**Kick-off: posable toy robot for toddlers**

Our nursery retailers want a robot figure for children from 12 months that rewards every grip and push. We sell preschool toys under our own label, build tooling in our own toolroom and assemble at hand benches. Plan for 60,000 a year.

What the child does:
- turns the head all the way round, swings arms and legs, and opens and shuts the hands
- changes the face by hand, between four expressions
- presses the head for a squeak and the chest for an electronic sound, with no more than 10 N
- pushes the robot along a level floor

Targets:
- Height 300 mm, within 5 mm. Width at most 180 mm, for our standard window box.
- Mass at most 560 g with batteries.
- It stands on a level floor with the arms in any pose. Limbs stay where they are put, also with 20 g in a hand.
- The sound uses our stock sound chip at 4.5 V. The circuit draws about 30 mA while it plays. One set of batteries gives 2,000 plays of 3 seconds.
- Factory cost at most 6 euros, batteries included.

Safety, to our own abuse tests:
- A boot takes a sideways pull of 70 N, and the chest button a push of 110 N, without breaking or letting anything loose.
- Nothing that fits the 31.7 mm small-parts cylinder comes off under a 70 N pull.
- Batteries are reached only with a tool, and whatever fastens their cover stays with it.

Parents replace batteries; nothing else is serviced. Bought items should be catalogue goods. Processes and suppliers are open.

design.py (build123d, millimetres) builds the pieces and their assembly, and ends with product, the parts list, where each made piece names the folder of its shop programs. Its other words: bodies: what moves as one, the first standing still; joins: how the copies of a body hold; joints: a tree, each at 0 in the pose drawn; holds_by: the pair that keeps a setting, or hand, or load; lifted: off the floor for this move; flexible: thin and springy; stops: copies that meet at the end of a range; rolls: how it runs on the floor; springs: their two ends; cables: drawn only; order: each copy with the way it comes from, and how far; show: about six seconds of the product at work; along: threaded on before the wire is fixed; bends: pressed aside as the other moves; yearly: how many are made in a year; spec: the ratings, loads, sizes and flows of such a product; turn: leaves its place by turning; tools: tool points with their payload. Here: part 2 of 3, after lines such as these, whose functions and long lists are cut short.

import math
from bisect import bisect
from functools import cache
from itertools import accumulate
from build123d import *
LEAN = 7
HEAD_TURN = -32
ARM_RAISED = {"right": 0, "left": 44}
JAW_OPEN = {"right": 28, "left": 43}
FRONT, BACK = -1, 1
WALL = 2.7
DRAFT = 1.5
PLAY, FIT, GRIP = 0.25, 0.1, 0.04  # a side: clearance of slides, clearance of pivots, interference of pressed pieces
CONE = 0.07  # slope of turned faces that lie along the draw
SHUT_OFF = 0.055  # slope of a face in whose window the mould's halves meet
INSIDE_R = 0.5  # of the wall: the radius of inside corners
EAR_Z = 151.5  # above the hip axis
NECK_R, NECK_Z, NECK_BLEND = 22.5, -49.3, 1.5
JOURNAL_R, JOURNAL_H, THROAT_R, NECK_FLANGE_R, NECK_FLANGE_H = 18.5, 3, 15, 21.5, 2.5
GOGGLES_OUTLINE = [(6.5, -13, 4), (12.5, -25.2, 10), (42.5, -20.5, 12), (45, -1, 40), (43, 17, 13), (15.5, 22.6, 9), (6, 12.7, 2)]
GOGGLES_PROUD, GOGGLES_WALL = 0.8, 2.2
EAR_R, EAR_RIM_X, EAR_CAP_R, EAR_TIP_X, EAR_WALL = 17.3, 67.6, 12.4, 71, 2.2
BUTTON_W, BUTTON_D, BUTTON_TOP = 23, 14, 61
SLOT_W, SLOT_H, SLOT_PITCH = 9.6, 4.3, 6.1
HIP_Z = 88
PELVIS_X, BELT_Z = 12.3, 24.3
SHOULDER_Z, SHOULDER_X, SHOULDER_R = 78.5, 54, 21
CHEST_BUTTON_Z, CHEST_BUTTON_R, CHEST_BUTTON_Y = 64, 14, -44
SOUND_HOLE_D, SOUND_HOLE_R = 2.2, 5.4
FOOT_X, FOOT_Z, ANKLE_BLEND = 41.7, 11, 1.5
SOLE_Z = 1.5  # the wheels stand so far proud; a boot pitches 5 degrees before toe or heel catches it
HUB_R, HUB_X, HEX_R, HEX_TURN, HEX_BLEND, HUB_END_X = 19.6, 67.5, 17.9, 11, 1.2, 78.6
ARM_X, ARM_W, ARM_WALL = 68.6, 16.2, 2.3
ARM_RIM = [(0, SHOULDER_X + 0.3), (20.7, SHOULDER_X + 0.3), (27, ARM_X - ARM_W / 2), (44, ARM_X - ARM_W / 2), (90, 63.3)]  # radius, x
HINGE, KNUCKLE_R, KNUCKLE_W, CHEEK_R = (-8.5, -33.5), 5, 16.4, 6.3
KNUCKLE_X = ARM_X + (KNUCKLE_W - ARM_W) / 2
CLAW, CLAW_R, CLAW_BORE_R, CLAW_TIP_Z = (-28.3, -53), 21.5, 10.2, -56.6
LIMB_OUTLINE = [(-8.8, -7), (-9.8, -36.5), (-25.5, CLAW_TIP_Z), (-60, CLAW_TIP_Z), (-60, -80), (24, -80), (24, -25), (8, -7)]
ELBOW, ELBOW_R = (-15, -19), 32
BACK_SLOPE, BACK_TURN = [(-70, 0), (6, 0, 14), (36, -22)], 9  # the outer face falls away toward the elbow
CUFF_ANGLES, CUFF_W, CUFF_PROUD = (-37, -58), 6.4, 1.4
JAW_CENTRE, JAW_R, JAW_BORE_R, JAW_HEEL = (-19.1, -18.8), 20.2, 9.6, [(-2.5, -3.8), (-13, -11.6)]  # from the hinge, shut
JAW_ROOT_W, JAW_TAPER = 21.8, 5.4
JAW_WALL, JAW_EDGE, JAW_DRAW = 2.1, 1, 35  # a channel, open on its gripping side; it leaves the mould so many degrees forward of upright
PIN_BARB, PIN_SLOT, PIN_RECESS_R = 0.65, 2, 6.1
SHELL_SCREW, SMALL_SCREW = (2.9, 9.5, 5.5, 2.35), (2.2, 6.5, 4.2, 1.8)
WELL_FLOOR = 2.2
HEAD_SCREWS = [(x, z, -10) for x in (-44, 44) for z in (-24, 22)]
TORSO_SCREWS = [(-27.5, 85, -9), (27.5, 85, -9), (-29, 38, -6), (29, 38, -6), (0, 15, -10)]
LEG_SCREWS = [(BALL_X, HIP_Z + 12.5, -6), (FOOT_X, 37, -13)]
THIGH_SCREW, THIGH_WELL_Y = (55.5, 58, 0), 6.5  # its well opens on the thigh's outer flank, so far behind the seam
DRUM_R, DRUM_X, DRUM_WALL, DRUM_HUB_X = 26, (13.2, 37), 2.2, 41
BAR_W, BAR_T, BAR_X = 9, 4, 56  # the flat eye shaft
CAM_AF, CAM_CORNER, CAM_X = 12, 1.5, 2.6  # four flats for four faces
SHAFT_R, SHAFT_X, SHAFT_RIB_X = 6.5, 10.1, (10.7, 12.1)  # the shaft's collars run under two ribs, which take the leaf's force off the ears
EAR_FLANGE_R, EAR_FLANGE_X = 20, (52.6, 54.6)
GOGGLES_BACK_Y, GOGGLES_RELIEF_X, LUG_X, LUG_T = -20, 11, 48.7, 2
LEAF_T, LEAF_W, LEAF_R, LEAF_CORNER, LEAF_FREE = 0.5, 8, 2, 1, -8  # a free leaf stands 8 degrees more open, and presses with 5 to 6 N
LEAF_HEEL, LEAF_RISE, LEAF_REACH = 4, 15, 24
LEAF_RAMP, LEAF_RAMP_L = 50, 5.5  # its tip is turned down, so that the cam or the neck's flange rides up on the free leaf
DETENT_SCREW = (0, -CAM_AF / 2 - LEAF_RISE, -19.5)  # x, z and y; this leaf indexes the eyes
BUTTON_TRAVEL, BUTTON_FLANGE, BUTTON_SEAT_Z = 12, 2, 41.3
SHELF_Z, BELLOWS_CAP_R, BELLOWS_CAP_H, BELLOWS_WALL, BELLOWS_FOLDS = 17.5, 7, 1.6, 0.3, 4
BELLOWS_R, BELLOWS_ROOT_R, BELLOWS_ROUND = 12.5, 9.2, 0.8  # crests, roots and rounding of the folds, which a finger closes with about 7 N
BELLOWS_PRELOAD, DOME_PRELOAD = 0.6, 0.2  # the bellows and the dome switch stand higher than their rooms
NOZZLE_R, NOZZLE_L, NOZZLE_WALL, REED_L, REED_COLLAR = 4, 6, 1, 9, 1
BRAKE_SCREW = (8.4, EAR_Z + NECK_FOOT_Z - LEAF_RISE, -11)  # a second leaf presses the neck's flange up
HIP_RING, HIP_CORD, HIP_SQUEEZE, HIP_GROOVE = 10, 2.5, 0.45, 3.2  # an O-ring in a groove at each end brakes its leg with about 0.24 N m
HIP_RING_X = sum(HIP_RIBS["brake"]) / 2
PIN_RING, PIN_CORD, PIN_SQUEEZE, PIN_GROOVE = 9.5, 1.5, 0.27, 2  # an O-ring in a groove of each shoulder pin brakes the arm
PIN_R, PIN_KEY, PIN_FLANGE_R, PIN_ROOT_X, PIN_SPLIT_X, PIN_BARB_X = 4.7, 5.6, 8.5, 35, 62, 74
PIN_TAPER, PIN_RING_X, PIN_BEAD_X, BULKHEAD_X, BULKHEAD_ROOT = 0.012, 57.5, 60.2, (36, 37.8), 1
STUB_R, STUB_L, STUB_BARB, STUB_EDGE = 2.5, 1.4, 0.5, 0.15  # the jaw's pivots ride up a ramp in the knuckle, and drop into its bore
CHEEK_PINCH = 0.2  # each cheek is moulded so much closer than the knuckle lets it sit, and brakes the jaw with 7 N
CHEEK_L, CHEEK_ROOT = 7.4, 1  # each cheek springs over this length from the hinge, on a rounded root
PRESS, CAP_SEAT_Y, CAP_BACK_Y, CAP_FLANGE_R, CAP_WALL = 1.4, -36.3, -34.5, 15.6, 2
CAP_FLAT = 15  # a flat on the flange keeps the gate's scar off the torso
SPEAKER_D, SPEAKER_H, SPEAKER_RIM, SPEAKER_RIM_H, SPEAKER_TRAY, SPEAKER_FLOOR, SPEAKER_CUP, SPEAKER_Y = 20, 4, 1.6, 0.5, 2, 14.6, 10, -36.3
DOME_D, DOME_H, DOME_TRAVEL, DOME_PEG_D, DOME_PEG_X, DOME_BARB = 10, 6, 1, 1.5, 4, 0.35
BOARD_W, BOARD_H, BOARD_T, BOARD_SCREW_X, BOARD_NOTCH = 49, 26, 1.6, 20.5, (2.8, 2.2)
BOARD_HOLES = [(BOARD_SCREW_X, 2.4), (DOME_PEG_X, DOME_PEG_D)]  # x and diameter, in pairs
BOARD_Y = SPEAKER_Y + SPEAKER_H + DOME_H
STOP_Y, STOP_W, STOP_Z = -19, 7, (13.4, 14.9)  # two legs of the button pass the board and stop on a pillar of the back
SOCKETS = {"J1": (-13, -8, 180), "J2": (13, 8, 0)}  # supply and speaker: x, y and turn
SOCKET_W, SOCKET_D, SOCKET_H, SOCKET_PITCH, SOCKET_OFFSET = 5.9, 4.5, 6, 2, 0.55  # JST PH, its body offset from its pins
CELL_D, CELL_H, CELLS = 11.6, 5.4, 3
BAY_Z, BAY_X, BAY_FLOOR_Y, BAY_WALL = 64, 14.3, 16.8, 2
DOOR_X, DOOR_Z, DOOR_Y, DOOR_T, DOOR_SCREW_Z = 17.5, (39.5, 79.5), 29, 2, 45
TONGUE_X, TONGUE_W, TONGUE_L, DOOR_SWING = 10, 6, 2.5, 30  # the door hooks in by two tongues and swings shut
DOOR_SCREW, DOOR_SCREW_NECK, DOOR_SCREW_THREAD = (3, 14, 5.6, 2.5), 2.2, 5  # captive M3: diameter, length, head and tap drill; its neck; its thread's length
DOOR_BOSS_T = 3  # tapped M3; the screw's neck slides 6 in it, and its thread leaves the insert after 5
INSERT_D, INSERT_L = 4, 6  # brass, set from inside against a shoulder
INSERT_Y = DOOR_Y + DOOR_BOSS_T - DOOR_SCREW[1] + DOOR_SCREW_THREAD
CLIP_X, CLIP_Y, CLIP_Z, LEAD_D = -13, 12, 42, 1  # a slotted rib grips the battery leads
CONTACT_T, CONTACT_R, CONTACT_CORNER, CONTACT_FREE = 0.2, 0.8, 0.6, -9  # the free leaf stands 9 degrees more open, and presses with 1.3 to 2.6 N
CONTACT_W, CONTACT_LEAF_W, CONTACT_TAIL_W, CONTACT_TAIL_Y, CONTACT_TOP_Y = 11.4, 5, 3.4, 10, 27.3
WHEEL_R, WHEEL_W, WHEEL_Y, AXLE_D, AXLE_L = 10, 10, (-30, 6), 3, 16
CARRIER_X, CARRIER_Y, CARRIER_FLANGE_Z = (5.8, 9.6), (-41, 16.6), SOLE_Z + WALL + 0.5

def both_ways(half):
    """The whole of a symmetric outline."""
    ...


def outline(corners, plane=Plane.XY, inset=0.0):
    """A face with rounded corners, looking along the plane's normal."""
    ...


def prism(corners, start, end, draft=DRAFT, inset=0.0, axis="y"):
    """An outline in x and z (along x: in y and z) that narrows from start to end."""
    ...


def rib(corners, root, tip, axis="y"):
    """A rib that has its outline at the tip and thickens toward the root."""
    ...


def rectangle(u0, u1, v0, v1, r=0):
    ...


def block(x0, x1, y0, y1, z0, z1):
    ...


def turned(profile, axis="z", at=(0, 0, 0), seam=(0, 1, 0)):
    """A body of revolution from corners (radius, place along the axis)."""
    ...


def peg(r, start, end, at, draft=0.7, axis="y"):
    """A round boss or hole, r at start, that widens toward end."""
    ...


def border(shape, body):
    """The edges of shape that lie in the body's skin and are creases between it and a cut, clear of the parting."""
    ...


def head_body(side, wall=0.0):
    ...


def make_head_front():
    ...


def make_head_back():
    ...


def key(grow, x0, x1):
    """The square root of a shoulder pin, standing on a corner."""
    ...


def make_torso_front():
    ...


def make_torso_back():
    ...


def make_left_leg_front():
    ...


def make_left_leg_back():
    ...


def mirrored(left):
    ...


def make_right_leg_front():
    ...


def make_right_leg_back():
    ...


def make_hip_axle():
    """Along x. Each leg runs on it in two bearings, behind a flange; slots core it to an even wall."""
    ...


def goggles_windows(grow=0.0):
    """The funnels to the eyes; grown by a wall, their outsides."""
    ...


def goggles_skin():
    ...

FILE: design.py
@cache
def goggles_room():
    """The hollow behind the mask."""
    roof = head_body(FRONT, GOGGLES_WALL - GOGGLES_PROUD)
    with BuildPart() as room:
        add(prism(both_ways(GOGGLES_OUTLINE), GOGGLES_BACK_Y, -36, 1, GOGGLES_WALL - 0.3))
        add(roof, mode=Mode.INTERSECT)
        add(goggles_windows(GOGGLES_WALL), mode=Mode.SUBTRACT)
        fillet(border(room.part, roof), INSIDE_R * GOGGLES_WALL)
        for way in (1, -1):  # the drums turn 1 mm clear of it
            add(turned([(0, way * (GOGGLES_RELIEF_X - 0.3)), (DRUM_R + 1, way * GOGGLES_RELIEF_X), (DRUM_R + 1, way * (DRUM_X[1] + 0.7)), (0, way * (DRUM_X[1] + 1))], "x") & block(-50, 50, -40, GOGGLES_BACK_Y, -30, 30))
    return room.part


def goggles_lugs():
    """For two screws."""
    with BuildPart() as lugs:
        with BuildSketch(Plane.XZ.offset(-GOGGLES_BACK_Y)):
            for way in (1, -1):
                add(outline(rectangle(way * 42.6, way * (LUG_X + 3), -4.5, 4.5, 2)))
            with Locations((-LUG_X, 0), (LUG_X, 0)):
                Circle(SMALL_SCREW[0] / 2 + 0.1, mode=Mode.SUBTRACT)
        extrude(amount=-LUG_T)
    return lugs.solids()


def make_goggles():
    with BuildPart() as goggles:
        add(goggles_skin())
        add(goggles_room(), mode=Mode.SUBTRACT)
        add(goggles_lugs())
    return goggles.part


def bar_outline(grow):
    """The eye shaft's section, grown for a socket or for the hub round it."""
    return rectangle(-BAR_T / 2 - grow, BAR_T / 2 + grow, -BAR_W / 2 - grow, BAR_W / 2 + grow, 0.8 + grow)


def ear_skin():
    """The left ear, along x."""
    x0, x1 = EAR_FLANGE_X
    return turned([(0, x0), (EAR_FLANGE_R, x0), (EAR_FLANGE_R - 0.05, x1), (EAR_R + 0.1, x1), (EAR_R - 0.4, EAR_RIM_X, 2.4), (EAR_CAP_R, EAR_RIM_X + 0.4, 0.6),
                   (EAR_CAP_R - 1.2, EAR_TIP_X - 1, 2), (4, EAR_TIP_X, 30), (0, EAR_TIP_X)], "x")


def ear_hub():
    return rib(bar_outline(1.6), EAR_TIP_X - 1.5, DRUM_HUB_X + 0.2, "x")


def ear_socket():
    return prism(bar_outline(0.2), DRUM_HUB_X + 0.2, EAR_TIP_X - EAR_WALL - 0.5, 0.5, -0.05, "x")


def ear_room():
    return turned([(0, EAR_FLANGE_X[0]), (EAR_R - EAR_WALL + 0.1, EAR_FLANGE_X[0]), (EAR_R - EAR_WALL - 0.4, EAR_RIM_X - EAR_WALL, 1), (EAR_CAP_R - 1.6, EAR_RIM_X - EAR_WALL + 0.4),
                   (EAR_CAP_R - 3.2, EAR_TIP_X - EAR_WALL - 0.7), (0, EAR_TIP_X - EAR_WALL)], "x")


def make_ear():
    with BuildPart() as ear:
        add(ear_skin())
        add(ear_room(), mode=Mode.SUBTRACT)
        add(ear_hub())
        add(ear_socket(), mode=Mode.SUBTRACT)
    return ear.part


def drum_skin():
    """The left drum, along x; its rim carries the four printed eyes."""
    return turned([(0, DRUM_X[0]), (DRUM_R - 0.3, DRUM_X[0], 1), (DRUM_R, DRUM_X[1]), (0, DRUM_X[1])], "x")


def make_eye_drum():
    web = DRUM_X[0] + DRUM_WALL
    with BuildPart() as drum:
        add(drum_skin())
        add(turned([(0, web), (DRUM_R - 0.3 - DRUM_WALL, web, 1), (DRUM_R - DRUM_WALL + 0.1, DRUM_X[1]), (0, DRUM_X[1])], "x"), mode=Mode.SUBTRACT)
        add(rib(bar_outline(1.7), web, DRUM_HUB_X, "x"))
        add(rib(bar_outline(0.12), DRUM_HUB_X, DRUM_X[0], "x"), mode=Mode.SUBTRACT)
    return drum.part


def make_eye_shaft():
    tip = CAM_AF / math.sqrt(2)
    with BuildPart() as shaft:
        add(prism(bar_outline(0), -BAR_X, BAR_X, 0, axis="x"))
        chamfer([e for f in shaft.faces().filter_by(Axis.X) for e in f.edges()], 0.5)
        for way in (1, -1):
            with BuildPart():  # two cam discs with four flats
                add(prism([(tip, 0, CAM_CORNER), (0, tip, CAM_CORNER), (-tip, 0, CAM_CORNER), (0, -tip, CAM_CORNER)], -5, 5, 0, axis="x"))
                add(turned([(0, way * CAM_X - 1.5), (9, way * CAM_X - 1), (9, way * CAM_X + 1), (0, way * CAM_X + 1.5)], "x"), mode=Mode.INTERSECT)
            add(turned([(0, way * (SHAFT_X - 0.4)), (SHAFT_R, way * SHAFT_X), (SHAFT_R, way * (DRUM_X[0] - 0.35)), (0, way * (DRUM_X[0] + 0.05))], "x"))  # a journal, and the collar for a drum
    return shaft.part


def strip(t, r, runs):
    """The edge view of bent strip: from the origin along +u, runs of (length, bend to the left), with inner radius r."""
    spot, way, left, right = Vector(), Vector(1, 0), [], []
    for length, angle in runs:
        side, end = way.rotate(Axis.Z, 90) * (t / 2), spot + way * length
        left.append(Edge.make_line(spot + side, end + side))
        right.append(Edge.make_line(spot - side, end - side))
        spot = end
        if angle:
            axis = Axis(end + side * math.copysign(2 * r / t + 1, angle), (0, 0, 1))
            for edges, p in ((left, end + side), (right, end - side)):
                edges.append(Edge.make_three_point_arc(p, *(axis.position + (p - axis.position).rotate(Axis.Z, a) for a in (angle / 2, angle))))
            spot, way = axis.position + (end - axis.position).rotate(Axis.Z, angle), way.rotate(Axis.Z, angle)
    return Face(Wire([*left, Edge.make_line(left[-1] @ 1, right[-1] @ 1), *right, Edge.make_line(left[0] @ 0, right[0] @ 0)]))


LEAF_RUNS = [(LEAF_HEEL + LEAF_RISE - LEAF_T - LEAF_R, 90), (LEAF_REACH - LEAF_T - LEAF_R, LEAF_RAMP), (LEAF_RAMP_L, 0)]


def make_leaf_spring():
    """Origin under the screw hole; the foot runs along +x, the leaf rises along +z and ends in a ramp."""
    with BuildPart() as leaf:
        with BuildSketch(Plane.XZ), Locations((-LEAF_HEEL, LEAF_T / 2)):
            add(strip(LEAF_T, LEAF_R, LEAF_RUNS))
        extrude(amount=LEAF_W / 2, both=True)
        fillet([e for e in leaf.edges() if abs(e.length - LEAF_T) < 0.001], LEAF_CORNER)
        Cylinder(SHELL_SCREW[0] / 2 + 0.1, 3, mode=Mode.SUBTRACT)
    return leaf.part


def button_slots():
    """Three slots in each narrow side, which core the block out."""
    tops = [BUTTON_TOP - 2 - k * SLOT_PITCH for k in range(3)]
    return [prism(rectangle(-SLOT_W / 2, SLOT_W / 2, z - SLOT_H, z, 0.9), way * (BUTTON_W / 2 + 0.5), way * 1.1, 1, axis="x") for z in tops for way in (1, -1)]


def make_head_button():
    foot = BUTTON_SEAT_Z - BUTTON_FLANGE
    with BuildPart() as button:
        add(prism(rectangle(-BUTTON_D / 2, BUTTON_D / 2, foot + 0.6, BUTTON_TOP, 1.5), 0, BUTTON_W / 2, 1, axis="x"))
        fillet(button.faces().sort_by(Axis.X)[-1].edges(), 0.8)
        add(prism(rectangle(-BUTTON_D / 2 - BUTTON_FLANGE, BUTTON_D / 2 + BUTTON_FLANGE, foot, BUTTON_SEAT_Z + 0.05), 0, BUTTON_W / 2 + BUTTON_FLANGE, 0.55, axis="x"))
        mirror(about=Plane.YZ)
        add(button_slots(), mode=Mode.SUBTRACT)
    return button.part


BELLOWS_H = BUTTON_SEAT_Z - BUTTON_FLANGE - SHELF_Z + BELLOWS_PRELOAD


def bellows_body(wall=0.0):
    """Origin on its base, the nozzle downward."""
    high = BELLOWS_H - BELLOWS_CAP_H
    pitch, past = high / BELLOWS_FOLDS, 0.8  # the corners lie past the rounded crests and roots
    folds = [(BELLOWS_R + past if k % 2 else BELLOWS_ROOT_R - past + BELLOWS_WALL, k * pitch / 2, BELLOWS_ROUND - BELLOWS_WALL * (1 - k % 2)) for k in range(1, 2 * BELLOWS_FOLDS)]
    land = BELLOWS_ROOT_R - past + BELLOWS_WALL
    edge = [(NOZZLE_R, -NOZZLE_L - 2), (NOZZLE_R, 0), (land, 0), *folds, (land, high), (BELLOWS_CAP_R, BELLOWS_H)]
    with BuildPart() as body:
        with BuildSketch(Plane.XZ):
            add(outline(both_ways(edge), inset=wall))
            split(bisect_by=Plane.YZ)
        revolve(axis=Axis.Z)
    return body.part


def make_bellows():
    with BuildPart() as bellows:
        add(bellows_body())
        add(bellows_body(BELLOWS_WALL), mode=Mode.SUBTRACT)
        add(turned(rectangle(NOZZLE_R - NOZZLE_WALL, NOZZLE_R - 0.1, -NOZZLE_L, BELLOWS_WALL)))
        split(bisect_by=Plane.XY.offset(-NOZZLE_L))
    return bellows.part


def make_reed():
    """It comes fitted in the nozzle."""
    r = NOZZLE_R - NOZZLE_WALL
    with BuildPart() as reed:
        add(turned([(0, 0), (r, 0), (r, NOZZLE_L + 1), (r - 0.6, REED_L), (0, REED_L)]))
        Cylinder(NOZZLE_R, REED_COLLAR, align=(Align.CENTER, Align.CENTER, Align.MAX))
        Cylinder(1.6, 3 * REED_L, mode=Mode.SUBTRACT)
    return reed.part


# Arms

def rim_side():
    """All that lies between the robot's middle and the arm's open side."""
    return turned([(0, 40), (ARM_RIM[-1][0], 40), *reversed(ARM_RIM)], "x", seam=(0, 0, 1))


def arm_outline(inset):
    """The limb and the fixed half of the claw, in y and z."""
    with BuildSketch() as edge:
        for centre, r in ((ELBOW, ELBOW_R), (CLAW, CLAW_R)):
            with Locations(centre):
                Circle(r)
        add(outline(LIMB_OUTLINE), mode=Mode.INTERSECT)
        with Locations(CLAW):
            Circle(CLAW_BORE_R, mode=Mode.SUBTRACT)
        fillet([v for v in edge.vertices() if v.Y > -52 or v.X < CLAW[0]], 4.3 if inset else 3.4)
        if inset:
            offset(amount=-inset)
    return edge.sketch


def outer_side(grow):
    """All that lies within the arm's outer face."""
    top = ARM_X + ARM_W / 2 + grow
    section = [(40, BACK_SLOPE[-1][0]), (40, BACK_SLOPE[0][0]), *((top + fall, y + 0.3 * grow, *r) for y, fall, *r in BACK_SLOPE)]
    return Solid.extrude(outline(section, Plane.XY.offset(-100)), (0, 0, 120)).rotate(Axis.X, -BACK_TURN)


def arm_bodies(wall=0.0):
    """Drum, six-sided boss and limb; with a wall, the rooms inside them."""
    end = HUB_END_X - wall
    drum = turned([(0, 53), (HUB_R + 0.2 - wall, 53), (HUB_R - 0.2 - wall, HUB_X - 2 - wall, 3.2 - wall), (12, HUB_X + 2 - wall), (0, HUB_X + 2 - wall)], "x", seam=(0, 0, -1))
    corners = [(HEX_R * math.cos(a), HEX_R * math.sin(a), 4) for a in (math.radians(HEX_TURN + 60 * k) for k in range(6))]
    with BuildPart() as nut:
        add(prism(corners, 60, 81, 2, wall, "x"))
        add(turned([(0, 58), (24, 58), (24, end - 7), (12, end - 0.6, 8), (0, end + 0.3)], "x", seam=(0, 0, -1)), mode=Mode.INTERSECT)
        fillet([e for e in nut.edges() if e.bounding_box().min.X > 72 - wall and math.hypot((e @ 0.5).Y, (e @ 0.5).Z) > 14.4 - wall], INSIDE_R * wall or 1.5)
    with BuildPart() as limb:
        with BuildSketch(Plane.YZ.offset(53)):
            add(arm_outline(wall))
        extrude(amount=25, taper=1.6)
        add(outer_side(-wall), mode=Mode.INTERSECT)
        top = [e for f in limb.faces() if f.normal_at().X > 0.5 for e in f.edges()]
        fillet([e for e in top if top.count(e) == 1], INSIDE_R * wall or 1.6)
    return [drum, nut.part, limb.part]


def pin_r(x):
    """The arm's bore for the shoulder pin tapers toward the barb."""
    return PIN_R + PIN_TAPER * (PIN_BARB_X - x)


PIN_SEAT_R = pin_r(PIN_RING_X) - FIT + PIN_CORD - PIN_SQUEEZE  # the arm's seat for the O-ring


def knuckle_bore(way):
    """The bore for one of the jaw's stubs, from the middle of the knuckle outward, and the ramp that leads the stub to it from the front."""
    w, r = KNUCKLE_W / 2, STUB_R + FIT
    ramp = [(0, w - STUB_L + STUB_BARB), (-r - 0.3, w - STUB_L + STUB_BARB), (-KNUCKLE_R - 1, w - STUB_L - 0.5), (-KNUCKLE_R - 1, w + 1), (0, w + 1)]
    with BuildPart() as bore:
        add(turned([(0, 0), (r - 0.09, 0), (r + 0.06, way * (w + 5)), (0, way * (w + 5))], "x"))
        with BuildSketch(Plane.XY):
            add(outline([(way * x, y) for y, x in ramp]))
        extrude(amount=r + 0.1, both=True)
    return bore.part.moved(Location((KNUCKLE_X, *HINGE)))


@cache
def arm_skin():
    top, (drum, nut, limb) = ARM_X + ARM_W / 2, arm_bodies()
    with BuildPart() as skin:
        add([drum, nut])
        fillet(new_edges(drum, nut, combined=skin.part), HEX_BLEND)
        add(limb)
        for angle in CUFF_ANGLES:  # two cuffs round the wrist
            with BuildPart():
                cuff = prism(rectangle(ELBOW_R - 9, ELBOW_R + CUFF_PROUD + 0.3, -CUFF_W / 2, CUFF_W / 2, 2.6), 54, top + 3, DRAFT, axis="x")
                add(cuff.rotate(Axis.X, angle).moved(Location((0, *ELBOW))))
                add(outer_side(CUFF_PROUD - 0.6), mode=Mode.INTERSECT)
        add(peg(KNUCKLE_R - 0.1, KNUCKLE_X + KNUCKLE_W / 2, 54, HINGE, 1, "x"))
        add(turned([(0, 77), (9, 77), (8.3, HUB_END_X + 0.5, 0.9), (0, HUB_END_X + 0.5)], "x"))  # bead round the pin's head
        add(turned([(0, PIN_BARB_X), (PIN_RECESS_R - 0.1, PIN_BARB_X), (PIN_RECESS_R, HUB_END_X - 0.1), (PIN_RECESS_R + 1.2, HUB_END_X + 1.1), (0, HUB_END_X + 1.1)], "x"), mode=Mode.SUBTRACT)
        add(knuckle_bore(1), mode=Mode.SUBTRACT)
    return skin.part


@cache
def arm_room():
    mouth, rim, step, seat = SHOULDER_X + 0.6, ARM_X - ARM_W / 2, PIN_BEAD_X + 0.4, PIN_SEAT_R
    with BuildPart() as room:
        for body in arm_bodies(ARM_WALL):
            add(body)
        add(turned([(0, mouth), (seat + 1.5, mouth), (PIN_RECESS_R + 2, 81), (0, 81)], "x"), mode=Mode.SUBTRACT)
        add(peg(KNUCKLE_R - 0.7, 54, 80, HINGE, 0.8, "x"), mode=Mode.SUBTRACT)
        add(rib([(-8.2, -36.8), (-6.9, -36.1), (1, -50.5), (-0.3, -51.2)], 80, rim + 0.8, "x"), mode=Mode.SUBTRACT)  # rib across the wrist
        add(peg(1.7, rim + 0.5, 80, (-4.4, -42.3), 0.6, "x"), mode=Mode.SUBTRACT)
        add(turned([(0, 53.5), (seat + 0.4, 53.5), (seat + 0.4, mouth), (seat + 0.02, mouth + 0.8), (seat - 0.03, step), (pin_r(step) + 0.5, step), (pin_r(step), step + 1), (PIN_R, PIN_BARB_X), (0, PIN_BARB_X)], "x"))
        add(knuckle_bore(-1))
    return room.part


@cache
def make_left_arm():
    with BuildPart() as arm:
        add(arm_skin())
        add(arm_room(), mode=Mode.SUBTRACT)
        add(rim_side(), mode=Mode.SUBTRACT)
    return arm.part


def make_right_arm():
    return mirrored(make_left_arm())


def jaw_side(way, inset=0.0):
    """The plane of one of the jaw's sides, which taper toward the tip. The jaw's origin is the middle of its hinge."""
    normal = Vector(way, 0, 0).rotate(Axis.Z, -way * JAW_TAPER)
    return Plane(Vector(way * JAW_ROOT_W / 2, 0, 0) - normal * inset, z_dir=normal)


def jaw_outline():
    """The moving half of the claw, from its round cheek to its tip."""
    (y0, z0), (y1, z1) = JAW_HEEL
    tip = CLAW_TIP_Z - 0.2 - HINGE[1]
    with BuildSketch() as side:
        with Locations(JAW_CENTRE):
            Circle(JAW_R)
            Circle(JAW_BORE_R, mode=Mode.SUBTRACT)
        add(outline([(2 * y0 - y1, 2 * z0 - z1), (1.6 * y1 - 0.6 * y0, 1.6 * z1 - 0.6 * z0), (JAW_CENTRE[0], tip), (-50, tip), (-50, 10)]), mode=Mode.INTERSECT)
        fillet([v for v in side.vertices() if v.X < y1 + 3], 1.7)
        Circle(CHEEK_R)
        add(outline([(y0, z0), ((y0 + y1) / 2, (z0 + z1) / 2), (-14, -5), (-14, -0.8), (y0, -0.8)]))
        fillet([v for v in side.vertices() if CHEEK_R - 0.1 < math.hypot(v.X, v.Y) < 11], 1.6)
    return side.sketch


def between_jaw_sides(sketch, inset):
    with BuildPart() as body:
        with BuildSketch(Plane.YZ):
            add(sketch)
        extrude(amount=JAW_ROOT_W, both=True)
        for way in (1, -1):
            split(bisect_by=jaw_side(way, inset), keep=Keep.BOTTOM)
    return body.part


def cheek_gap():
    """The room for the knuckle, drawn both ways from the hinge."""
    face, end = KNUCKLE_W / 2 - CHEEK_PINCH, -CHEEK_L
    with BuildPart() as gap:
        add(turned([(0, CONE / 2 * STUB_R - face), (12 + STUB_R, -face - 6 * CONE), (12 + STUB_R, face + 6 * CONE), (0, face - CONE / 2 * STUB_R)], "x"))
        add(prism([(end, 0), (end - 0.8, 10), (10, 10), (10, -10), (end - 0.8, -10)], -15, 15, 0, axis="x").rotate(Axis.X, JAW_DRAW), mode=Mode.INTERSECT)
        fillet([e for e in gap.edges().filter_by(GeomType.LINE, reverse=True) if (e @ 0.5).rotate(Axis.X, -JAW_DRAW).Y < end], CHEEK_ROOT)
    return gap.part


def make_jaw():
    """One moulding: its cheeks spring over the knuckle and pinch it, and a stub on each runs in the knuckle's bore."""
    root, tip = JAW_ROOT_W / 2 - 1, KNUCKLE_W / 2 - CHEEK_PINCH - STUB_L
    stub = [(0, tip - CONE * STUB_R), (STUB_R - STUB_EDGE, tip), (STUB_R, tip + STUB_EDGE), (STUB_R, root), (0, root)]
    with BuildSketch() as channel, Locations(JAW_CENTRE):
        Circle(JAW_R - JAW_WALL)
    with BuildPart() as room:
        add(between_jaw_sides(channel.sketch, JAW_WALL))
        fillet([e for f in room.faces().filter_by(GeomType.PLANE) for e in f.edges()], INSIDE_R * JAW_WALL)
    with BuildPart() as jaw:
        add(between_jaw_sides(jaw_outline(), 0))
        fillet([e for f in jaw.faces() if abs(f.normal_at().X) > 0.9 for e in f.edges()], JAW_EDGE)
        add([room.part, cheek_gap()], mode=Mode.SUBTRACT)
        add([turned([(r, way * x) for r, x in stub], "x", seam=Vector(0, 1, 0).rotate(Axis.X, JAW_DRAW)) for way in (1, -1)])
    return jaw.part


def make_shoulder_pin():
    """The left one, along x. Its two prongs close until their heads are as round as the shank, and snap out behind the arm's bore."""
    wall, r, collar, root = SHOULDER_X - WALL, PIN_R - FIT, PIN_SEAT_R - FIT, pin_r(PIN_RING_X) - FIT
    near, far = PIN_RING_X - PIN_GROOVE / 2, PIN_RING_X + PIN_GROOVE / 2
    groove = [(collar, SHOULDER_X + 0.55), (collar, near - 0.1), (root, near), (root, far), (collar - 0.4, far + 0.05), (collar - 0.4, far + 0.6)]  # a collar and a bead hold the O-ring
    with BuildPart() as pin:
        add(turned([(0, SHOULDER_X + 0.15), *groove, (pin_r(PIN_BEAD_X) - FIT, PIN_BEAD_X), (r, PIN_BARB_X + 0.3), (0, PIN_BARB_X + 0.3)], "x"))
        for way in (1, -1):
            head = [(0, PIN_BARB_X + 0.15 - CONE * r), (r, PIN_BARB_X + 0.15), (r, PIN_BARB_X + 1.2), (r - 1.1, HUB_END_X - 0.1, 2.5), (0, HUB_END_X + 0.9)]
            add(turned(head, "x", (0, 0, way * PIN_BARB), (0, 0, -way)) & block(70, 82, -9, 9, 0, way * 9))
        add(key(0, PIN_ROOT_X, SHOULDER_X + 0.8))
        for x in (BULKHEAD_X[1] + 0.5, wall - 2.4):  # flanges between the bulkhead and the shoulder's wall
            add(turned([(0, x - 0.4), (PIN_FLANGE_R, x), (PIN_FLANGE_R, x + 1.9), (0, x + 2.3)], "x"))
        for x0, x1, r in ((PIN_SPLIT_X, 84, 0.7), (PIN_ROOT_X + 1.6, 48, 0.7), (51.4, PIN_SPLIT_X - 1.8, 0.7)):  # the split, and windows that thin the root
            for side in (FRONT, BACK):
                add(rib(rectangle(x0, x1, -PIN_SLOT / 2, PIN_SLOT / 2, r), side * 9, 0), mode=Mode.SUBTRACT)
    return pin.part

def make_o_ring(bore, cord):
    with BuildPart() as ring:
        Torus((bore + cord) / 2, cord / 2)
    return ring.part


# Chest button

def sound_holes():
    """Four holes with soft mouths."""
    r = SOUND_HOLE_D / 2
    return [turned([(0, -46), (r + 1.6, -46), (r, CHEST_BUTTON_Y + 1.1), (r, CHEST_BUTTON_Y + CAP_WALL + 0.5), (0, CHEST_BUTTON_Y + CAP_WALL + 0.5)], "y", (x, 0, z))
            for x, z in ((SOUND_HOLE_R, 0), (0, SOUND_HOLE_R), (-SOUND_HOLE_R, 0), (0, -SOUND_HOLE_R))]


def chest_button_skin():
    r, y = CHEST_BUTTON_R, CHEST_BUTTON_Y
    cap = turned([(0, y), (5, y + 0.1, 30), (9.6, y + 0.9, 2), (11, y + 0.7, 2), (r - 0.1, y + 1.1, 1.8), (r + 0.1, CAP_SEAT_Y), (CAP_FLANGE_R - 0.03, CAP_SEAT_Y), (CAP_FLANGE_R, CAP_BACK_Y), (0, CAP_BACK_Y)], "y")
    return cap.split(Plane((CAP_FLAT, CAP_BACK_Y, 0), z_dir=(1, -0.02, 0)), Keep.BOTTOM)


def make_chest_button():
    """Along y as it sits in the torso; it carries the speaker."""
    r, roof, back = CHEST_BUTTON_R - CAP_WALL, CHEST_BUTTON_Y + CAP_WALL + 0.5, CAP_BACK_Y
    seat = SPEAKER_D / 2 - SPEAKER_RIM
    with BuildPart() as button:
        add(chest_button_skin())
        add(turned([(0, roof), (seat - 0.1, roof), (seat, SPEAKER_Y), (SPEAKER_D / 2 + 0.1, SPEAKER_Y), (SPEAKER_D / 2 + 0.15, SPEAKER_Y + 1.2), (SPEAKER_D / 2 + 0.6, back), (0, back)], "y"), mode=Mode.SUBTRACT)
        for k in range(4):  # pockets between the speaker's seat and the rim
            with BuildPart(mode=Mode.SUBTRACT):
                add(turned([(seat + 1.8, roof + 0.6), (r, roof + 0.6), (r + 0.2, back), (seat + 1.65, back)], "y"))
                add(prism(rectangle(1.3, 20, 1.3, 20), back, roof, 1).rotate(Axis.Y, 90 * k), mode=Mode.INTERSECT)
        near, far = STOP_Z
        for way in (1, -1):  # the legs that stop it; their webs run in the board's notches, against turning
            add(rib([(x, way * z) for x, z in both_ways([(1, 11.2), (1, near), (STOP_W / 2, near), (STOP_W / 2, far)])], back, STOP_Y - PRESS))
        add(sound_holes(), mode=Mode.SUBTRACT)
    return button.part


def make_speaker_basket():
    a, b, g = SPEAKER_D / 2 - SPEAKER_RIM - 0.8, SPEAKER_FLOOR / 2, -SPEAKER_RIM_H
    with BuildPart() as basket:
        add(turned([(0, -SPEAKER_TRAY), (b, -SPEAKER_TRAY), (a, g), (SPEAKER_D / 2, g), (SPEAKER_D / 2, g - 0.5), (a + 0.5, g - 0.5), (b + 0.4, -SPEAKER_TRAY - 0.5), (0, -SPEAKER_TRAY - 0.5)]))
        with PolarLocations((SPEAKER_CUP + SPEAKER_FLOOR) / 4, 6):
            Cylinder(0.8, 20, mode=Mode.SUBTRACT)
        add(turned([(0, -SPEAKER_H), (SPEAKER_CUP / 2, -SPEAKER_H, 0.5), (SPEAKER_CUP / 2, -SPEAKER_TRAY), (0, -SPEAKER_TRAY)]))  # the magnet in its cup
    return basket.part


def make_speaker_cone():
    a, g, low = SPEAKER_D / 2 - SPEAKER_RIM - 0.02, -SPEAKER_RIM_H, -SPEAKER_TRAY + 0.6
    skin = [(a, g), (a - 2.2, g), (3.6, low), (0, low + 0.9)]
    with BuildPart() as cone:
        add(turned([*skin, *((r, z + 0.25) for r, z in reversed(skin))]))
    return cone.part


def make_speaker_gasket():
    with BuildPart() as gasket:
        add(turned(rectangle(SPEAKER_D / 2 - SPEAKER_RIM, SPEAKER_D / 2, -SPEAKER_RIM_H, 0)))
    return gasket.part


TAG_X, TAG_Y, TAG_Z = 1, -(SPEAKER_FLOOR + SPEAKER_CUP) / 4, -SPEAKER_TRAY - 1.1


def make_speaker_terminals():
    with BuildPart() as terminals:
        add(block(-1.9, 1.9, TAG_Y - 0.85, TAG_Y + 0.85, TAG_Z, TAG_Z + 0.6))
        with Locations((-TAG_X, TAG_Y, TAG_Z - 0.1), (TAG_X, TAG_Y, TAG_Z - 0.1)):
            Cylinder(0.7, 0.2)
    return terminals.part


def make_dome_switch():
    """It stands on z = 0, with two barbed nibs pulled through the board; its carbon pill meets the pads before the button meets its stop."""
    with BuildPart() as dome:
        add(turned([(3.3, 0), (DOME_D / 2, 0), (DOME_D / 2, 1), (3.8, 1), (2.5, 3), (2.5, DOME_H + DOME_PRELOAD), (0, DOME_H + DOME_PRELOAD), (0, DOME_TRAVEL), (1.6, DOME_TRAVEL), (1.6, 2.8), (2.1, 2.8), (3.3, 0.9)]))
        r, neck = DOME_PEG_D / 2, -BOARD_T - 0.05
        add([turned([(0, 0), (r, 0), (r, neck), (r + DOME_BARB, neck), (0.45, neck - 1.5), (0, neck - 1.5)], at=(x, 0, 0)) for x in (-DOME_PEG_X, DOME_PEG_X)])
    return dome.part


def socket_pins(x, y):
    return [(x + way * SOCKET_PITCH / 2, y) for way in (-1, 1)]


def make_sound_board():
    with BuildPart() as board:
        with BuildSketch():
            RectangleRounded(BOARD_W, BOARD_H, 4)
            for way in (1, -1):
                add(outline(rectangle(-BOARD_NOTCH[0] / 2, BOARD_NOTCH[0] / 2, way * (BOARD_H / 2 - BOARD_NOTCH[1]), way * BOARD_H, 0.6)), mode=Mode.SUBTRACT)
            for d, spots in (*((d, [(-x, 0), (x, 0)]) for x, d in BOARD_HOLES), (0.75, [p for x, y, _ in SOCKETS.values() for p in socket_pins(x, y)])):
                with Locations(spots):
                    Circle(d / 2, mode=Mode.SUBTRACT)
        extrude(amount=BOARD_T)
    return board.part


def plug_body(grow):
    """JST PHR-2 with its key, as it sits in the socket."""
    return block(-2.2 - grow, 2.2 + grow, -1.5 - grow, 1.5 + grow, 1.5, 8).fuse(block(-0.7 - grow, 0.7 + grow, -SOCKET_D / 2, 0, 1.5, 8))


def make_socket():
    """Origin under the middle of its body."""
    with BuildPart() as socket:
        Box(SOCKET_W, SOCKET_D, SOCKET_H, align=(Align.CENTER, Align.CENTER, Align.MIN))
        add(plug_body(0), mode=Mode.SUBTRACT)
        with Locations([(x, y, -1.7) for x, y in socket_pins(0, SOCKET_OFFSET)]):
            Box(0.5, 0.5, 3.4)
    return socket.part


def make_plug():
    with BuildPart() as plug:
        add(plug_body(GRIP))
        add(block(-SOCKET_W / 2, SOCKET_W / 2, -1.5, 1.5, 7, 8))
    return plug.part


def make_cell():
    """It stands on its plus pole."""
    with BuildPart() as cell:
        add(turned([(0, 0), (CELL_D / 2, 0, 0.5), (CELL_D / 2, CELL_H - 0.5, 0.6), (4.5, CELL_H - 0.5), (4.3, CELL_H), (0, CELL_H)]))
    return cell.part


# The contact folds back by 150 degrees; its leaf is long enough for the knee to touch the cell
CONTACT_FOLD, CONTACT_KNEE, CONTACT_MID_R = 150, 55, CONTACT_R + CONTACT_T / 2
CONTACT_LEAF = 2 * (BAY_X - CELLS * CELL_H / 2 - CONTACT_T - 2 * CONTACT_MID_R)
CONTACT_RUNS = [(CONTACT_TOP_Y - CONTACT_TAIL_Y, CONTACT_FOLD), (CONTACT_LEAF, CONTACT_KNEE), (1.5, 0)]
CONTACT_WING = (BAY_FLOOR_Y - CONTACT_TAIL_Y, CONTACT_TOP_Y - CONTACT_TAIL_Y - 1.5)
CONTACT_EYE = (2.2, 1.2)


def make_contact():
    """The tail's end is the origin; the plate lies along +x on z = 0 and the leaf folds back above it."""
    with BuildPart() as contact:
        with BuildSketch(Plane.XZ), Locations((0, CONTACT_T / 2)):
            add(strip(CONTACT_T, CONTACT_R, CONTACT_RUNS))
        extrude(amount=CONTACT_LEAF_W / 2, both=True)
        add(block(-1, CONTACT_WING[0], -5, 5, -1, 1), mode=Mode.SUBTRACT)
        with BuildSketch():
            add(outline(rectangle(*CONTACT_WING, -CONTACT_W / 2, CONTACT_W / 2, CONTACT_CORNER)))
            add(outline(rectangle(0, CONTACT_WING[1], -CONTACT_TAIL_W / 2, CONTACT_TAIL_W / 2, CONTACT_CORNER)))
            with Locations((CONTACT_EYE[0], 0)):
                Circle(CONTACT_EYE[1] / 2, mode=Mode.SUBTRACT)
        extrude(amount=CONTACT_T)
    return contact.part


def make_battery_door():
    """Its tapped hole keeps the captive screw."""
    seat, r = DOOR_Y + DOOR_BOSS_T, DOOR_SCREW[2] / 2 + 0.4
    with BuildPart() as door:
        add(prism(rectangle(-DOOR_X, DOOR_X, *DOOR_Z, 2.5), DOOR_Y, DOOR_Y + DOOR_T, 2))
        add(turned([(0, DOOR_Y + 1), (r + 1.7, DOOR_Y + 1), (r + 1.4, seat + 2.4, 0.5), (r + 0.1, seat + 2.4), (r, seat), (0, seat)], "y", (0, 0, DOOR_SCREW_Z)))  # guards the screw's head
        for x in (-TONGUE_X, TONGUE_X):
            add(prism(rectangle(x - TONGUE_W / 2, x + TONGUE_W / 2, DOOR_Z[1] - TONGUE_L - 0.5, DOOR_Z[1] + TONGUE_L, 1), DOOR_Y, DOOR_Y - 1.7, 5))
        add(peg(DOOR_SCREW[0] / 2, DOOR_Y, seat, (0, DOOR_SCREW_Z), 0), mode=Mode.SUBTRACT)
    return door.part


def make_insert():
    with BuildPart() as insert:
        add(turned(rectangle(DOOR_SCREW[0] / 2, INSERT_D / 2, -INSERT_L, 0)))
    return insert.part


# Wheels

def make_wheel():
    """Along z: tread, web and hub."""
    w, hub, bore = WHEEL_W / 2, WHEEL_W / 2 + 0.5, AXLE_D / 2 + 0.12
    side = [(bore, hub - 0.3), (bore + 0.3, hub), (bore + 1.7, hub), (bore + 1.9, 1.1), (WHEEL_R - 2.3, 1.1), (WHEEL_R - 2.1, w), (WHEEL_R - 0.12, w, 1)]
    with BuildPart() as wheel:
        add(turned([*side, (WHEEL_R, 0), *((r, -z, *rest) for r, z, *rest in reversed(side))]))
    return wheel.part


def make_wheel_carrier():
    """Origin on the floor under the hip axis, midway across the foot."""
    (inner, outer), flange, top = CARRIER_X, CARRIER_FLANGE_Z, WHEEL_R + AXLE_D / 2
    keel = [(outer - SHUT_OFF * abs(y), y) for y in (CARRIER_Y[0], 0, CARRIER_Y[1])]  # it narrows both ways, as the sole's opening does
    with BuildPart() as carrier:
        for z, corners in ((SOLE_Z + 0.8, both_ways(keel)), (top, rectangle(-outer, outer, *CARRIER_Y))):  # the tray, drawn both ways from the flange
            with BuildSketch(Plane.XY.offset(flange)):
                add(outline(corners))
            extrude(amount=z - flange, taper=1)
        with BuildSketch(Plane.XY.offset(flange)):
            add(outline(rectangle(-outer - 3, outer + 3, CARRIER_Y[0] + 4, CARRIER_Y[1] - 3.5, 2)))
        extrude(amount=1.8)
        with BuildSketch(Plane.XY.offset(top)):
            add(outline(rectangle(-inner - 0.15, inner + 0.15, CARRIER_Y[0] - 1, CARRIER_Y[1] + 1)))
        extrude(amount=flange - top, taper=1, mode=Mode.SUBTRACT)
        with Locations([(0, y, flange) for y in WHEEL_Y]):
            Box(2 * inner, 2 * WHEEL_R - 2, 6, align=(Align.CENTER, Align.CENTER, Align.MAX), mode=Mode.SUBTRACT)
        for y in WHEEL_Y:  # notches for the axle
            r = AXLE_D / 2 + 0.05
            add(prism([(y - r - 0.15, top + 1), (y - r + 0.02, WHEEL_R - r + 0.03, r - 0.1), (y + r - 0.02, WHEEL_R - r + 0.03, r - 0.1), (y + r + 0.15, top + 1)], -AXLE_L / 2 - 0.2, AXLE_L / 2 + 0.2, 0, axis="x"), mode=Mode.SUBTRACT)
    return carrier.part


def make_axle():
    with BuildPart() as axle:
        Cylinder(AXLE_D / 2, AXLE_L, align=(Align.CENTER, Align.CENTER, Align.MIN))
        chamfer(axle.edges().filter_by(GeomType.CIRCLE), 0.3)
    return axle.part


def make_screw(size, captive=False):
    """A pan head on a pointed shank; a captive one has a blunt thread at the end of a neck."""
    d, length, head, _ = size
    high, thread = 0.83 * d, DOOR_SCREW_THREAD - length
    shank = [(0.4 * d, -length), (d / 2, 0.1 * d - length), (d / 2, thread), (DOOR_SCREW_NECK / 2, thread), (DOOR_SCREW_NECK / 2, 0)] if captive else [(0.1 * d, -length), (d / 2, 0.8 * d - length), (d / 2, 0)]
    with BuildPart() as screw:
        add(turned([(0, -length), *shank, (head / 2, 0), (head / 2, 0.58 * high), (0.33 * head, high), (0, high)]))
        with Locations((0, 0, high)):  # cross recess
            Box(0.52 * head, 0.13 * head, high, mode=Mode.SUBTRACT)
            Box(0.13 * head, 0.52 * head, high, mode=Mode.SUBTRACT)
    return screw.part


# Where things stand
SIDES = {"right": -1, "left": 1}
TORSO = Pos(0, 0, HIP_Z) * Rot(LEAN, 0, 0)
HEAD = TORSO * Pos(0, 0, EAR_Z) * Rot(0, 0, HEAD_TURN)
SHOULDERS = TORSO * Pos(0, 0, SHOULDER_Z)
ARM = {side: SHOULDERS * Rot(-ARM_RAISED[side], 0, 0) for side in SIDES}
JAW = {side: ARM[side] * Pos(way * KNUCKLE_X, *HINGE) * Rot(-JAW_OPEN[side], 0, 0) for side, way in SIDES.items()}
ROTOR = HEAD * Rot(45, 0, 0)
FLIP, BACKWARD, ACROSS = Rot(0, 180, 0), Rot(-90, 0, 0), Rot(0, 90, 0)  # left to right; z toward the back; z toward the left
CHEST_BUTTON = TORSO * Pos(0, 0, CHEST_BUTTON_Z)
SPEAKER = CHEST_BUTTON * Pos(0, SPEAKER_Y, 0) * Rot(0, 45, 0) * Rot(90, 0, 0)
BOARD = CHEST_BUTTON * Pos(0, BOARD_Y, 0) * BACKWARD
SOCKET = [BOARD * Pos(x, y, BOARD_T) * Rot(0, 0, turn) * Pos(0, -SOCKET_OFFSET, 0) for x, y, turn in SOCKETS.values()]
CONTACT = [TORSO * Location(Plane((way * BAY_X, CONTACT_TAIL_Y, BAY_Z), (0, 1, 0), (-way, 0, 0))) for way in (-1, 1)]
LEAVES = [place * Location(Plane((x, y, z), (0, 0, 1), (0, 1, 0))) for place, (x, z, y) in ((HEAD, DETENT_SCREW), (TORSO, BRAKE_SCREW))]
WHEELS = [(way * FOOT_X, y, WHEEL_R) for way in SIDES.values() for y in WHEEL_Y]

if __name__ == "__main__":
    ear, drum, pin, jaw = make_ear(), make_eye_drum(), make_shoulder_pin(), make_jaw()
    carrier, wheel, axle, cell, contact, socket, plug = make_wheel_carrier(), make_wheel(), make_axle(), make_cell(), make_contact(), make_socket(), make_plug()
    screw, small_screw, leaf, pin_ring, hip_ring = make_screw(SHELL_SCREW), make_screw(SMALL_SCREW), make_leaf_spring(), make_o_ring(PIN_RING, PIN_CORD), make_o_ring(HIP_RING, HIP_CORD)
    assembly = Compound(children=[
        TORSO * make_torso_front(),  # Torso front-1
        TORSO * make_torso_back(),  # Torso back-1
        *[SHOULDERS * turn * pin for turn in (FLIP, Location())],  # Shoulder pin
        *[SHOULDERS * Pos(way * PIN_RING_X, 0, 0) * ACROSS * pin_ring for way in SIDES.values()],  # Shoulder ring
        CHEST_BUTTON * make_chest_button(),  # Chest button-1
        SPEAKER * make_speaker_basket(),  # Speaker basket-1
        SPEAKER * make_speaker_cone(),  # Speaker cone-1
        SPEAKER * make_speaker_gasket(),  # Speaker gasket-1
        SPEAKER * make_speaker_terminals(),  # Speaker terminals-1
        BOARD * make_sound_board(),  # Sound board-1
        BOARD * FLIP * make_dome_switch(),  # Dome switch-1
        *[place * socket for place in SOCKET],  # Socket
        *[place * plug for place in SOCKET],  # Plug
        *[place * contact for place in CONTACT],  # Contact
        *[TORSO * Pos((k + 1 - CELLS / 2) * CELL_H, BAY_FLOOR_Y + CELL_D / 2, BAY_Z) * FLIP * ACROSS * cell for k in range(CELLS)],  # Cell
        TORSO * make_battery_door(),  # Battery door-1
        HEAD * make_head_front(),  # Head front-1
        HEAD * make_head_back(),  # Head back-1
        HEAD * make_goggles(),  # Goggles-1
        ROTOR * make_eye_shaft(),  # Eye shaft-1
        *[ROTOR * turn * drum for turn in (FLIP, Location())],  # Eye drum
        *[ROTOR * turn * ear for turn in (FLIP, Location())],  # Ear
        *[place * leaf for place in LEAVES],  # Leaf spring
        HEAD * make_head_button(),  # Head button-1
        HEAD * Pos(0, 0, SHELF_Z) * make_bellows(),  # Bellows-1
        HEAD * Pos(0, 0, SHELF_Z - NOZZLE_L) * make_reed(),  # Reed-1
        ARM["right"] * make_right_arm(),  # Right arm-1
        ARM["left"] * make_left_arm(),  # Left arm-1
        *[JAW[side] * jaw for side in SIDES],  # Jaw
        TORSO * make_hip_axle(),  # Hip axle-1
        *[TORSO * Pos(way * HIP_RING_X, 0, 0) * ACROSS * hip_ring for way in SIDES.values()],  # Hip ring
        Pos(0, 0, 0) * make_right_leg_front(),  # Right leg front-1
        Pos(0, 0, 0) * make_right_leg_back(),  # Right leg back-1
        Pos(0, 0, 0) * make_left_leg_front(),  # Left leg front-1
        Pos(0, 0, 0) * make_left_leg_back(),  # Left leg back-1
        *[Pos(way * FOOT_X, 0, 0) * carrier for way in SIDES.values()],  # Wheel carrier
        *[Pos(at) * ACROSS * wheel for at in WHEELS],  # Wheel
        *[Pos(at) * ACROSS * Pos(0, 0, -AXLE_L / 2) * axle for at in WHEELS],  # Axle
        *[TORSO * Pos(x, y + WELL_FLOOR, z) * BACKWARD * screw for x, z, y in TORSO_SCREWS],  # Shell screw
        *[HEAD * Pos(x, y + WELL_FLOOR, z) * BACKWARD * screw for x, z, y in HEAD_SCREWS],  # Shell screw
        *[Pos(way * x, y + WELL_FLOOR, z) * BACKWARD * screw for way in SIDES.values() for x, z, y in LEG_SCREWS],  # Shell screw
        *[place * Pos(0, 0, LEAF_T) * screw for place in LEAVES],  # Shell screw
        *[Pos(way * x, y + WELL_FLOOR, z) * BACKWARD * screw for way in SIDES.values() for x, z, y in [THIGH_SCREW]],  # Shell screw
        *[BOARD * Pos(x, 0, BOARD_T) * small_screw for x in (-BOARD_SCREW_X, BOARD_SCREW_X)],  # Small screw
        *[HEAD * Pos(x, GOGGLES_BACK_Y + LUG_T, 0) * BACKWARD * small_screw for x in (-LUG_X, LUG_X)],  # Small screw
        TORSO * Pos(0, INSERT_Y, DOOR_SCREW_Z) * BACKWARD * make_insert(),  # Door insert-1
        TORSO * Pos(0, DOOR_Y + DOOR_BOSS_T, DOOR_SCREW_Z) * BACKWARD * make_screw(DOOR_SCREW, captive=True),  # Door screw-1
    ])


def at(place, *point):
    return [round(v, 3) for v in (place * Pos(*point)).position]


def way(place, *direction):
    return [round(a - b, 4) for a, b in zip((place * Pos(*direction)).position, place.position)]


def copies(name, *numbers):
    return [f"{name}-{n}" for n in numbers]


def made(name, material, finish, **more):
    return {name: {"folder": name.lower().replace(" ", "_"), "material": material, "finish": finish, **more}}


def made_all(names, material, finish):
    return {key: entry for name in names for key, entry in made(name, material, finish).items()}


RED, BLUE, GREEN, YELLOW, WHITE = "#ee1c2e plastic", "#22b0e6 plastic", "#97c81e plastic", "#ffd200 plastic", "#f7f3f0 plastic"
SPEAKER_NAME = "small loudspeaker 20 x 4, 32 ohm, 0.25 W"
SQUEAKER_NAME = "accordion squeaker 25 x 22 with reed, 12 mm stroke, 4 mL"
SPEAKER_PARTS = [f"Speaker {part}-1" for part in ("basket", "cone", "gasket", "terminals")]
ROTOR_PARTS = ["Eye shaft-1", *copies("Eye drum", 1, 2), *copies("Ear", 1, 2)]
WHEEL_NAMES = [f"{side} {end} wheel" for side in SIDES for end in ("toe", "heel")]
LEG_PARTS = {side: [f"{side.title()} leg front-1", f"{side.title()} leg back-1", f"Wheel carrier-{k + 1}", *copies("Axle", 2 * k + 1, 2 * k + 2), *copies("Shell screw", 2 * k + 10, 2 * k + 11, k + 16)] for k, side in enumerate(SIDES)}
T_BACK, T_FRONT, H_BACK, H_LEFT, H_RIGHT, UP = way(TORSO, 0, 1, 0), way(TORSO, 0, -1, 0), way(HEAD, 0, 1, 0), way(HEAD, 1, 0, 0), way(HEAD, -1, 0, 0), way(TORSO, 0, 0, 1)
DOWN = way(TORSO, 0, 0, -1)

# Each range ends where two pieces meet, in degrees from the pose as drawn, but for the jaws from shut
HIP_RANGE, JAW_MOST = [-100, 86], 69
SHOULDER_RANGE = {"right": [-164, 150], "left": [-252, 71]}


def lead(d, colour, *points):
    """A lead through (body, place, point, direction)."""
    return {"d": d, "finish": f"{colour} plastic", "through": [[body, at(place, *point), way(place, *direction)] for body, place, point, direction in points]}


def battery_lead(colour, k):
    """From a contact's eye through the clip, in a loop in the belly, to its pin of the plug."""
    side = 2 * k - 1
    over = [((side * BAY_X, 6.5, BAY_Z - 8), (0, 0, -1)), *([((6, 5, CLIP_Z + 2), (-1, 0, 0)), ((-7, 9, CLIP_Z + 7), (-1, 0.8, 0))] if k else [])]
    loop = [((CLIP_X, CLIP_Y + 3 - 1.5 * k, CLIP_Z), (0, 0, -1)), ((-6, 10 - 2 * k, 31), (1, -0.4, -0.3)), ((17 - 2 * k, -2, 34), (0, -1, 0.3)), ((0, -11 + 2 * k, 40), (-1, 0, 0.3)), ((-13 + 2 * side, -8, 62), (0, 0, 1))]
    return lead(LEAD_D, colour, ("torso", CONTACT[k], (CONTACT_EYE[0], 0, CONTACT_T / 2), (-1, 0, 0)), *(("torso", TORSO, *spot) for spot in over + loop), ("torso", SOCKET[0], (-side, SOCKET_OFFSET, 8), (0, 0, -1)))


def carrier_steps(side):
    carrier, *axles = LEG_PARTS[side][2:5]
    wheels = [name.replace("Axle", "Wheel") for name in axles]
    return [*({"group": wheel, "steps": [{"put": [wheel]}, {"put": [axle], "from": [1, 0, 0], "travel": 20}]} for wheel, axle in zip(wheels, axles)),
            {"group": f"{side} carrier", "steps": [{"put": [carrier]}, *({"put": [f"@{wheel}"], "from": [0, 0, 1], "travel": 20} for wheel in wheels)]}]


def leg_steps(side):
    """A leg is closed round its end of the hip axle."""
    front, back, _, _, _, *screws = LEG_PARTS[side]
    return [{"put": [front], "from": [0, -1, 0], "travel": 30}, *({"put": names, "from": [0, 1, 0], "travel": 60} for names in ([f"@{side} carrier"], [back], screws))]


product = {
    "name": "Activity robot for toddlers",
    "yearly": 60000,
    "pieces": {
        **made_all(["Torso front", "Torso back", "Battery door"], "ABS", BLUE),
        **made_all(["Head front", "Head back", "Right leg front", "Right leg back", "Left leg front", "Left leg back", "Wheel carrier"], "ABS", RED),
        **made_all(["Goggles", "Chest button", "Jaw"], "ABS", YELLOW),
        **made_all(["Ear", "Eye drum"], "ABS", WHITE),
        **made_all(["Right arm", "Left arm", "Head button"], "ABS", GREEN),
        **made_all(["Shoulder pin", "Hip axle"], "acetal (POM)", BLUE),
        **made("Eye shaft", "acetal (POM)", WHITE),
        **made("Wheel", "PP", YELLOW),
        **made("Leaf spring", "stainless spring steel 301", "stainless steel", flexible=True),
        **made("Contact", "stainless spring steel 301", "nickel", flexible=True),
        **made("Sound board", "FR4", "green"),
        "Bellows": {"bought": SQUEAKER_NAME, "material": "LDPE", "finish": "white plastic", "grams": 0.9, "flexible": True},
        "Reed": {"bought": SQUEAKER_NAME, "material": "PP", "finish": "white plastic", "grams": 0.2},
        "Speaker basket": {"bought": SPEAKER_NAME, "material": "zinc steel", "finish": "zinc steel", "grams": 2.4},
        "Speaker cone": {"bought": SPEAKER_NAME, "material": "paper or polyester film", "finish": "black", "grams": 0.08, "flexible": True},
        "Speaker gasket": {"bought": SPEAKER_NAME, "material": "grey board", "finish": "grey", "grams": 0.04},
        "Speaker terminals": {"bought": SPEAKER_NAME, "material": "epoxy board with solder pads", "finish": "green", "grams": 0.01},
        "Dome switch": {"bought": "silicone dome switch 10 x 6 with carbon pill, 2 N, 1 mm travel, 12 V 5 mA", "material": "silicone", "finish": "grey rubber", "grams": 0.2},
        "Socket": {"bought": "JST B2B-PH-K socket, 2 pins, 2 A", "material": "PA6", "finish": "white plastic", "grams": 0.15},
        "Plug": {"bought": "JST PHR-2 plug, 2 pins, 2 A", "material": "PA6", "finish": "white plastic", "grams": 0.1},
        "Cell": {"bought": "alkaline button cell LR44, 1.5 V, 0.12 Ah", "material": "steel", "finish": "nickel", "grams": 1.9},
        "Shoulder ring": {"bought": f"ORING {PIN_RING}x{PIN_CORD}"},
        "Hip ring": {"bought": f"ORING {HIP_RING}x{HIP_CORD}"},
        "Axle": {"bought": f"ISO2338 {AXLE_D}x{AXLE_L}"},
        "Shell screw": {"bought": f"TAPPING {SHELL_SCREW[0]}x{SHELL_SCREW[1]}"},
        "Small screw": {"bought": f"TAPPING {SMALL_SCREW[0]}x{SMALL_SCREW[1]}"},
        "Door insert": {"bought": f"INSERT M{DOOR_SCREW[0]}x{INSERT_L}"},
        "Door screw": {"bought": f"captive pan head screw M{DOOR_SCREW[0]} x {DOOR_SCREW[1]}, thread {DOOR_SCREW_THREAD} long on a neck of {DOOR_SCREW_NECK}", "material": "steel", "finish": "zinc steel", "grams": 0.8,
                       "threads": [{"male": True, "d": DOOR_SCREW[0], "pitch": 0.5, "from": [0, 0, DOOR_SCREW_THREAD - DOOR_SCREW[1]], "to": [0, 0, -DOOR_SCREW[1]]}]},
    },
    "bodies": {
        "torso": ["Torso front-1", "Torso back-1"],
        "head": ["Head front-1", "Head back-1", "Goggles-1", "Leaf spring-1", "Bellows-1", "Reed-1", *copies("Shell screw", 6, 7, 8, 9, 14), *copies("Small screw", 3, 4)],
        "eyes": ROTOR_PARTS,
        "head button": ["Head button-1"],
        "chest button": ["Chest button-1", *SPEAKER_PARTS],
        **{f"{side} arm": [f"{side.title()} arm-1"] for side in SIDES},
        **{f"{side} jaw": [f"Jaw-{k}"] for k, side in enumerate(SIDES, 1)},
        **{f"{side} leg": LEG_PARTS[side] for side in SIDES},
        **{name: [f"Wheel-{k}"] for k, name in enumerate(WHEEL_NAMES, 1)},
    },
    "joins": [
        ["Speaker gasket-1", "Chest button-1", "glue"],
        ["Dome switch-1", "Sound board-1", "snap"],
        ["Door insert-1", "Torso back-1", "press"],  # heat-set
        *([f"Socket-{k}", "Sound board-1", "solder"] for k in (1, 2)),
        *([f"Plug-{k}", f"Socket-{k}", "press"] for k in (1, 2)),  # a friction lock, which pulls apart by hand
        *([f"Jaw-{k}", f"{side.title()} arm-1", "snap"] for k, side in enumerate(SIDES, 1)),
        *([f"Shoulder pin-{k}", f"{side.title()} arm-1", "snap"] for k, side in enumerate(SIDES, 1)),
    ],
    "joints": [
        {"name": "neck", "type": "hinge", "on": "torso", "moves": "head", "at": at(HEAD, 0, 0, NECK_Z - JOURNAL_H / 2), "axis": UP, "holds_by": ["Leaf spring-2", "Head back-1"]},
        {"name": "eyes", "type": "hinge", "on": "head", "moves": "eyes", "at": at(HEAD, 0, 0, 0), "axis": H_LEFT, "holds_by": ["Leaf spring-1", "Eye shaft-1"]},
        {"name": "squeak", "type": "slide", "on": "head", "moves": "head button", "at": at(HEAD, 0, 0, BUTTON_TOP), "axis": DOWN, "range": [0, BUTTON_TRAVEL]},
        {"name": "sound", "type": "slide", "on": "torso", "moves": "chest button", "at": at(CHEST_BUTTON, 0, CHEST_BUTTON_Y, 0), "axis": T_BACK, "range": [0, PRESS]},
        *({"name": f"{side} shoulder", "type": "hinge", "on": "torso", "moves": f"{side} arm", "at": at(SHOULDERS, SIDES[side] * HUB_X, 0, 0), "axis": [-1, 0, 0], "range": SHOULDER_RANGE[side],
           "holds_by": [f"Shoulder ring-{k}", f"{side.title()} arm-1"]} for k, side in enumerate(SIDES, 1)),
        *({"name": f"{side} jaw", "type": "hinge", "on": f"{side} arm", "moves": f"{side} jaw", "at": at(JAW[side], 0, 0, 0), "axis": [-1, 0, 0], "range": [-JAW_OPEN[side], JAW_MOST - JAW_OPEN[side]],
           "holds_by": [f"Jaw-{k}", f"{side.title()} arm-1"]} for k, side in enumerate(SIDES, 1)),
        *({"name": f"{side} hip", "type": "hinge", "on": "torso", "moves": f"{side} leg", "at": [SIDES[side] * PELVIS_X, 0, HIP_Z], "axis": [-1, 0, 0], "range": HIP_RANGE, "lifted": True,
           "holds_by": [f"Hip ring-{k}", f"{side.title()} leg back-1"]} for k, side in enumerate(SIDES, 1)),
        *({"name": name, "type": "hinge", "on": f"{name.split()[0]} leg", "moves": name, "at": list(centre), "axis": [1, 0, 0]} for name, centre in zip(WHEEL_NAMES, WHEELS)),
    ],
    "stops": [
        {"joint": "squeak", "at": 0, "between": ["Head button-1", "Head front-1"]},
        {"joint": "squeak", "at": BUTTON_TRAVEL, "between": ["Head button-1", "Head front-1"]},
        {"joint": "sound", "at": 0, "between": ["Chest button-1", "Torso front-1"]},
        {"joint": "sound", "at": PRESS, "between": ["Chest button-1", "Torso back-1"]},
        *({"joint": f"{side} jaw", "at": angle - JAW_OPEN[side], "between": [f"Jaw-{k}", f"{side.title()} arm-1"]} for k, side in enumerate(SIDES, 1) for angle in (0, JAW_MOST)),
    ],
    "bends": [["Leaf spring-1", "Eye shaft-1"]],

    "springs": [
        {"copy": "Bellows-1", "from": ["head", at(HEAD, 0, 0, SHELF_Z)], "to": ["head button", at(HEAD, 0, 0, SHELF_Z + BELLOWS_H)]},
        {"copy": "Dome switch-1", "from": ["torso", at(BOARD, 0, 0, 0)], "to": ["chest button", at(BOARD, 0, 0, -DOME_H)]},
    ],
    "rolls": {"along": [0, -1, 0], "wheels": [[name, f"Wheel-{k}"] for k, name in enumerate(WHEEL_NAMES, 1)]},
    "tools": [{"on": f"{side.title()} arm-1", "at": at(ARM[side], SIDES[side] * ARM_X, *CLAW), "payload_kg": 0.02} for side in SIDES],
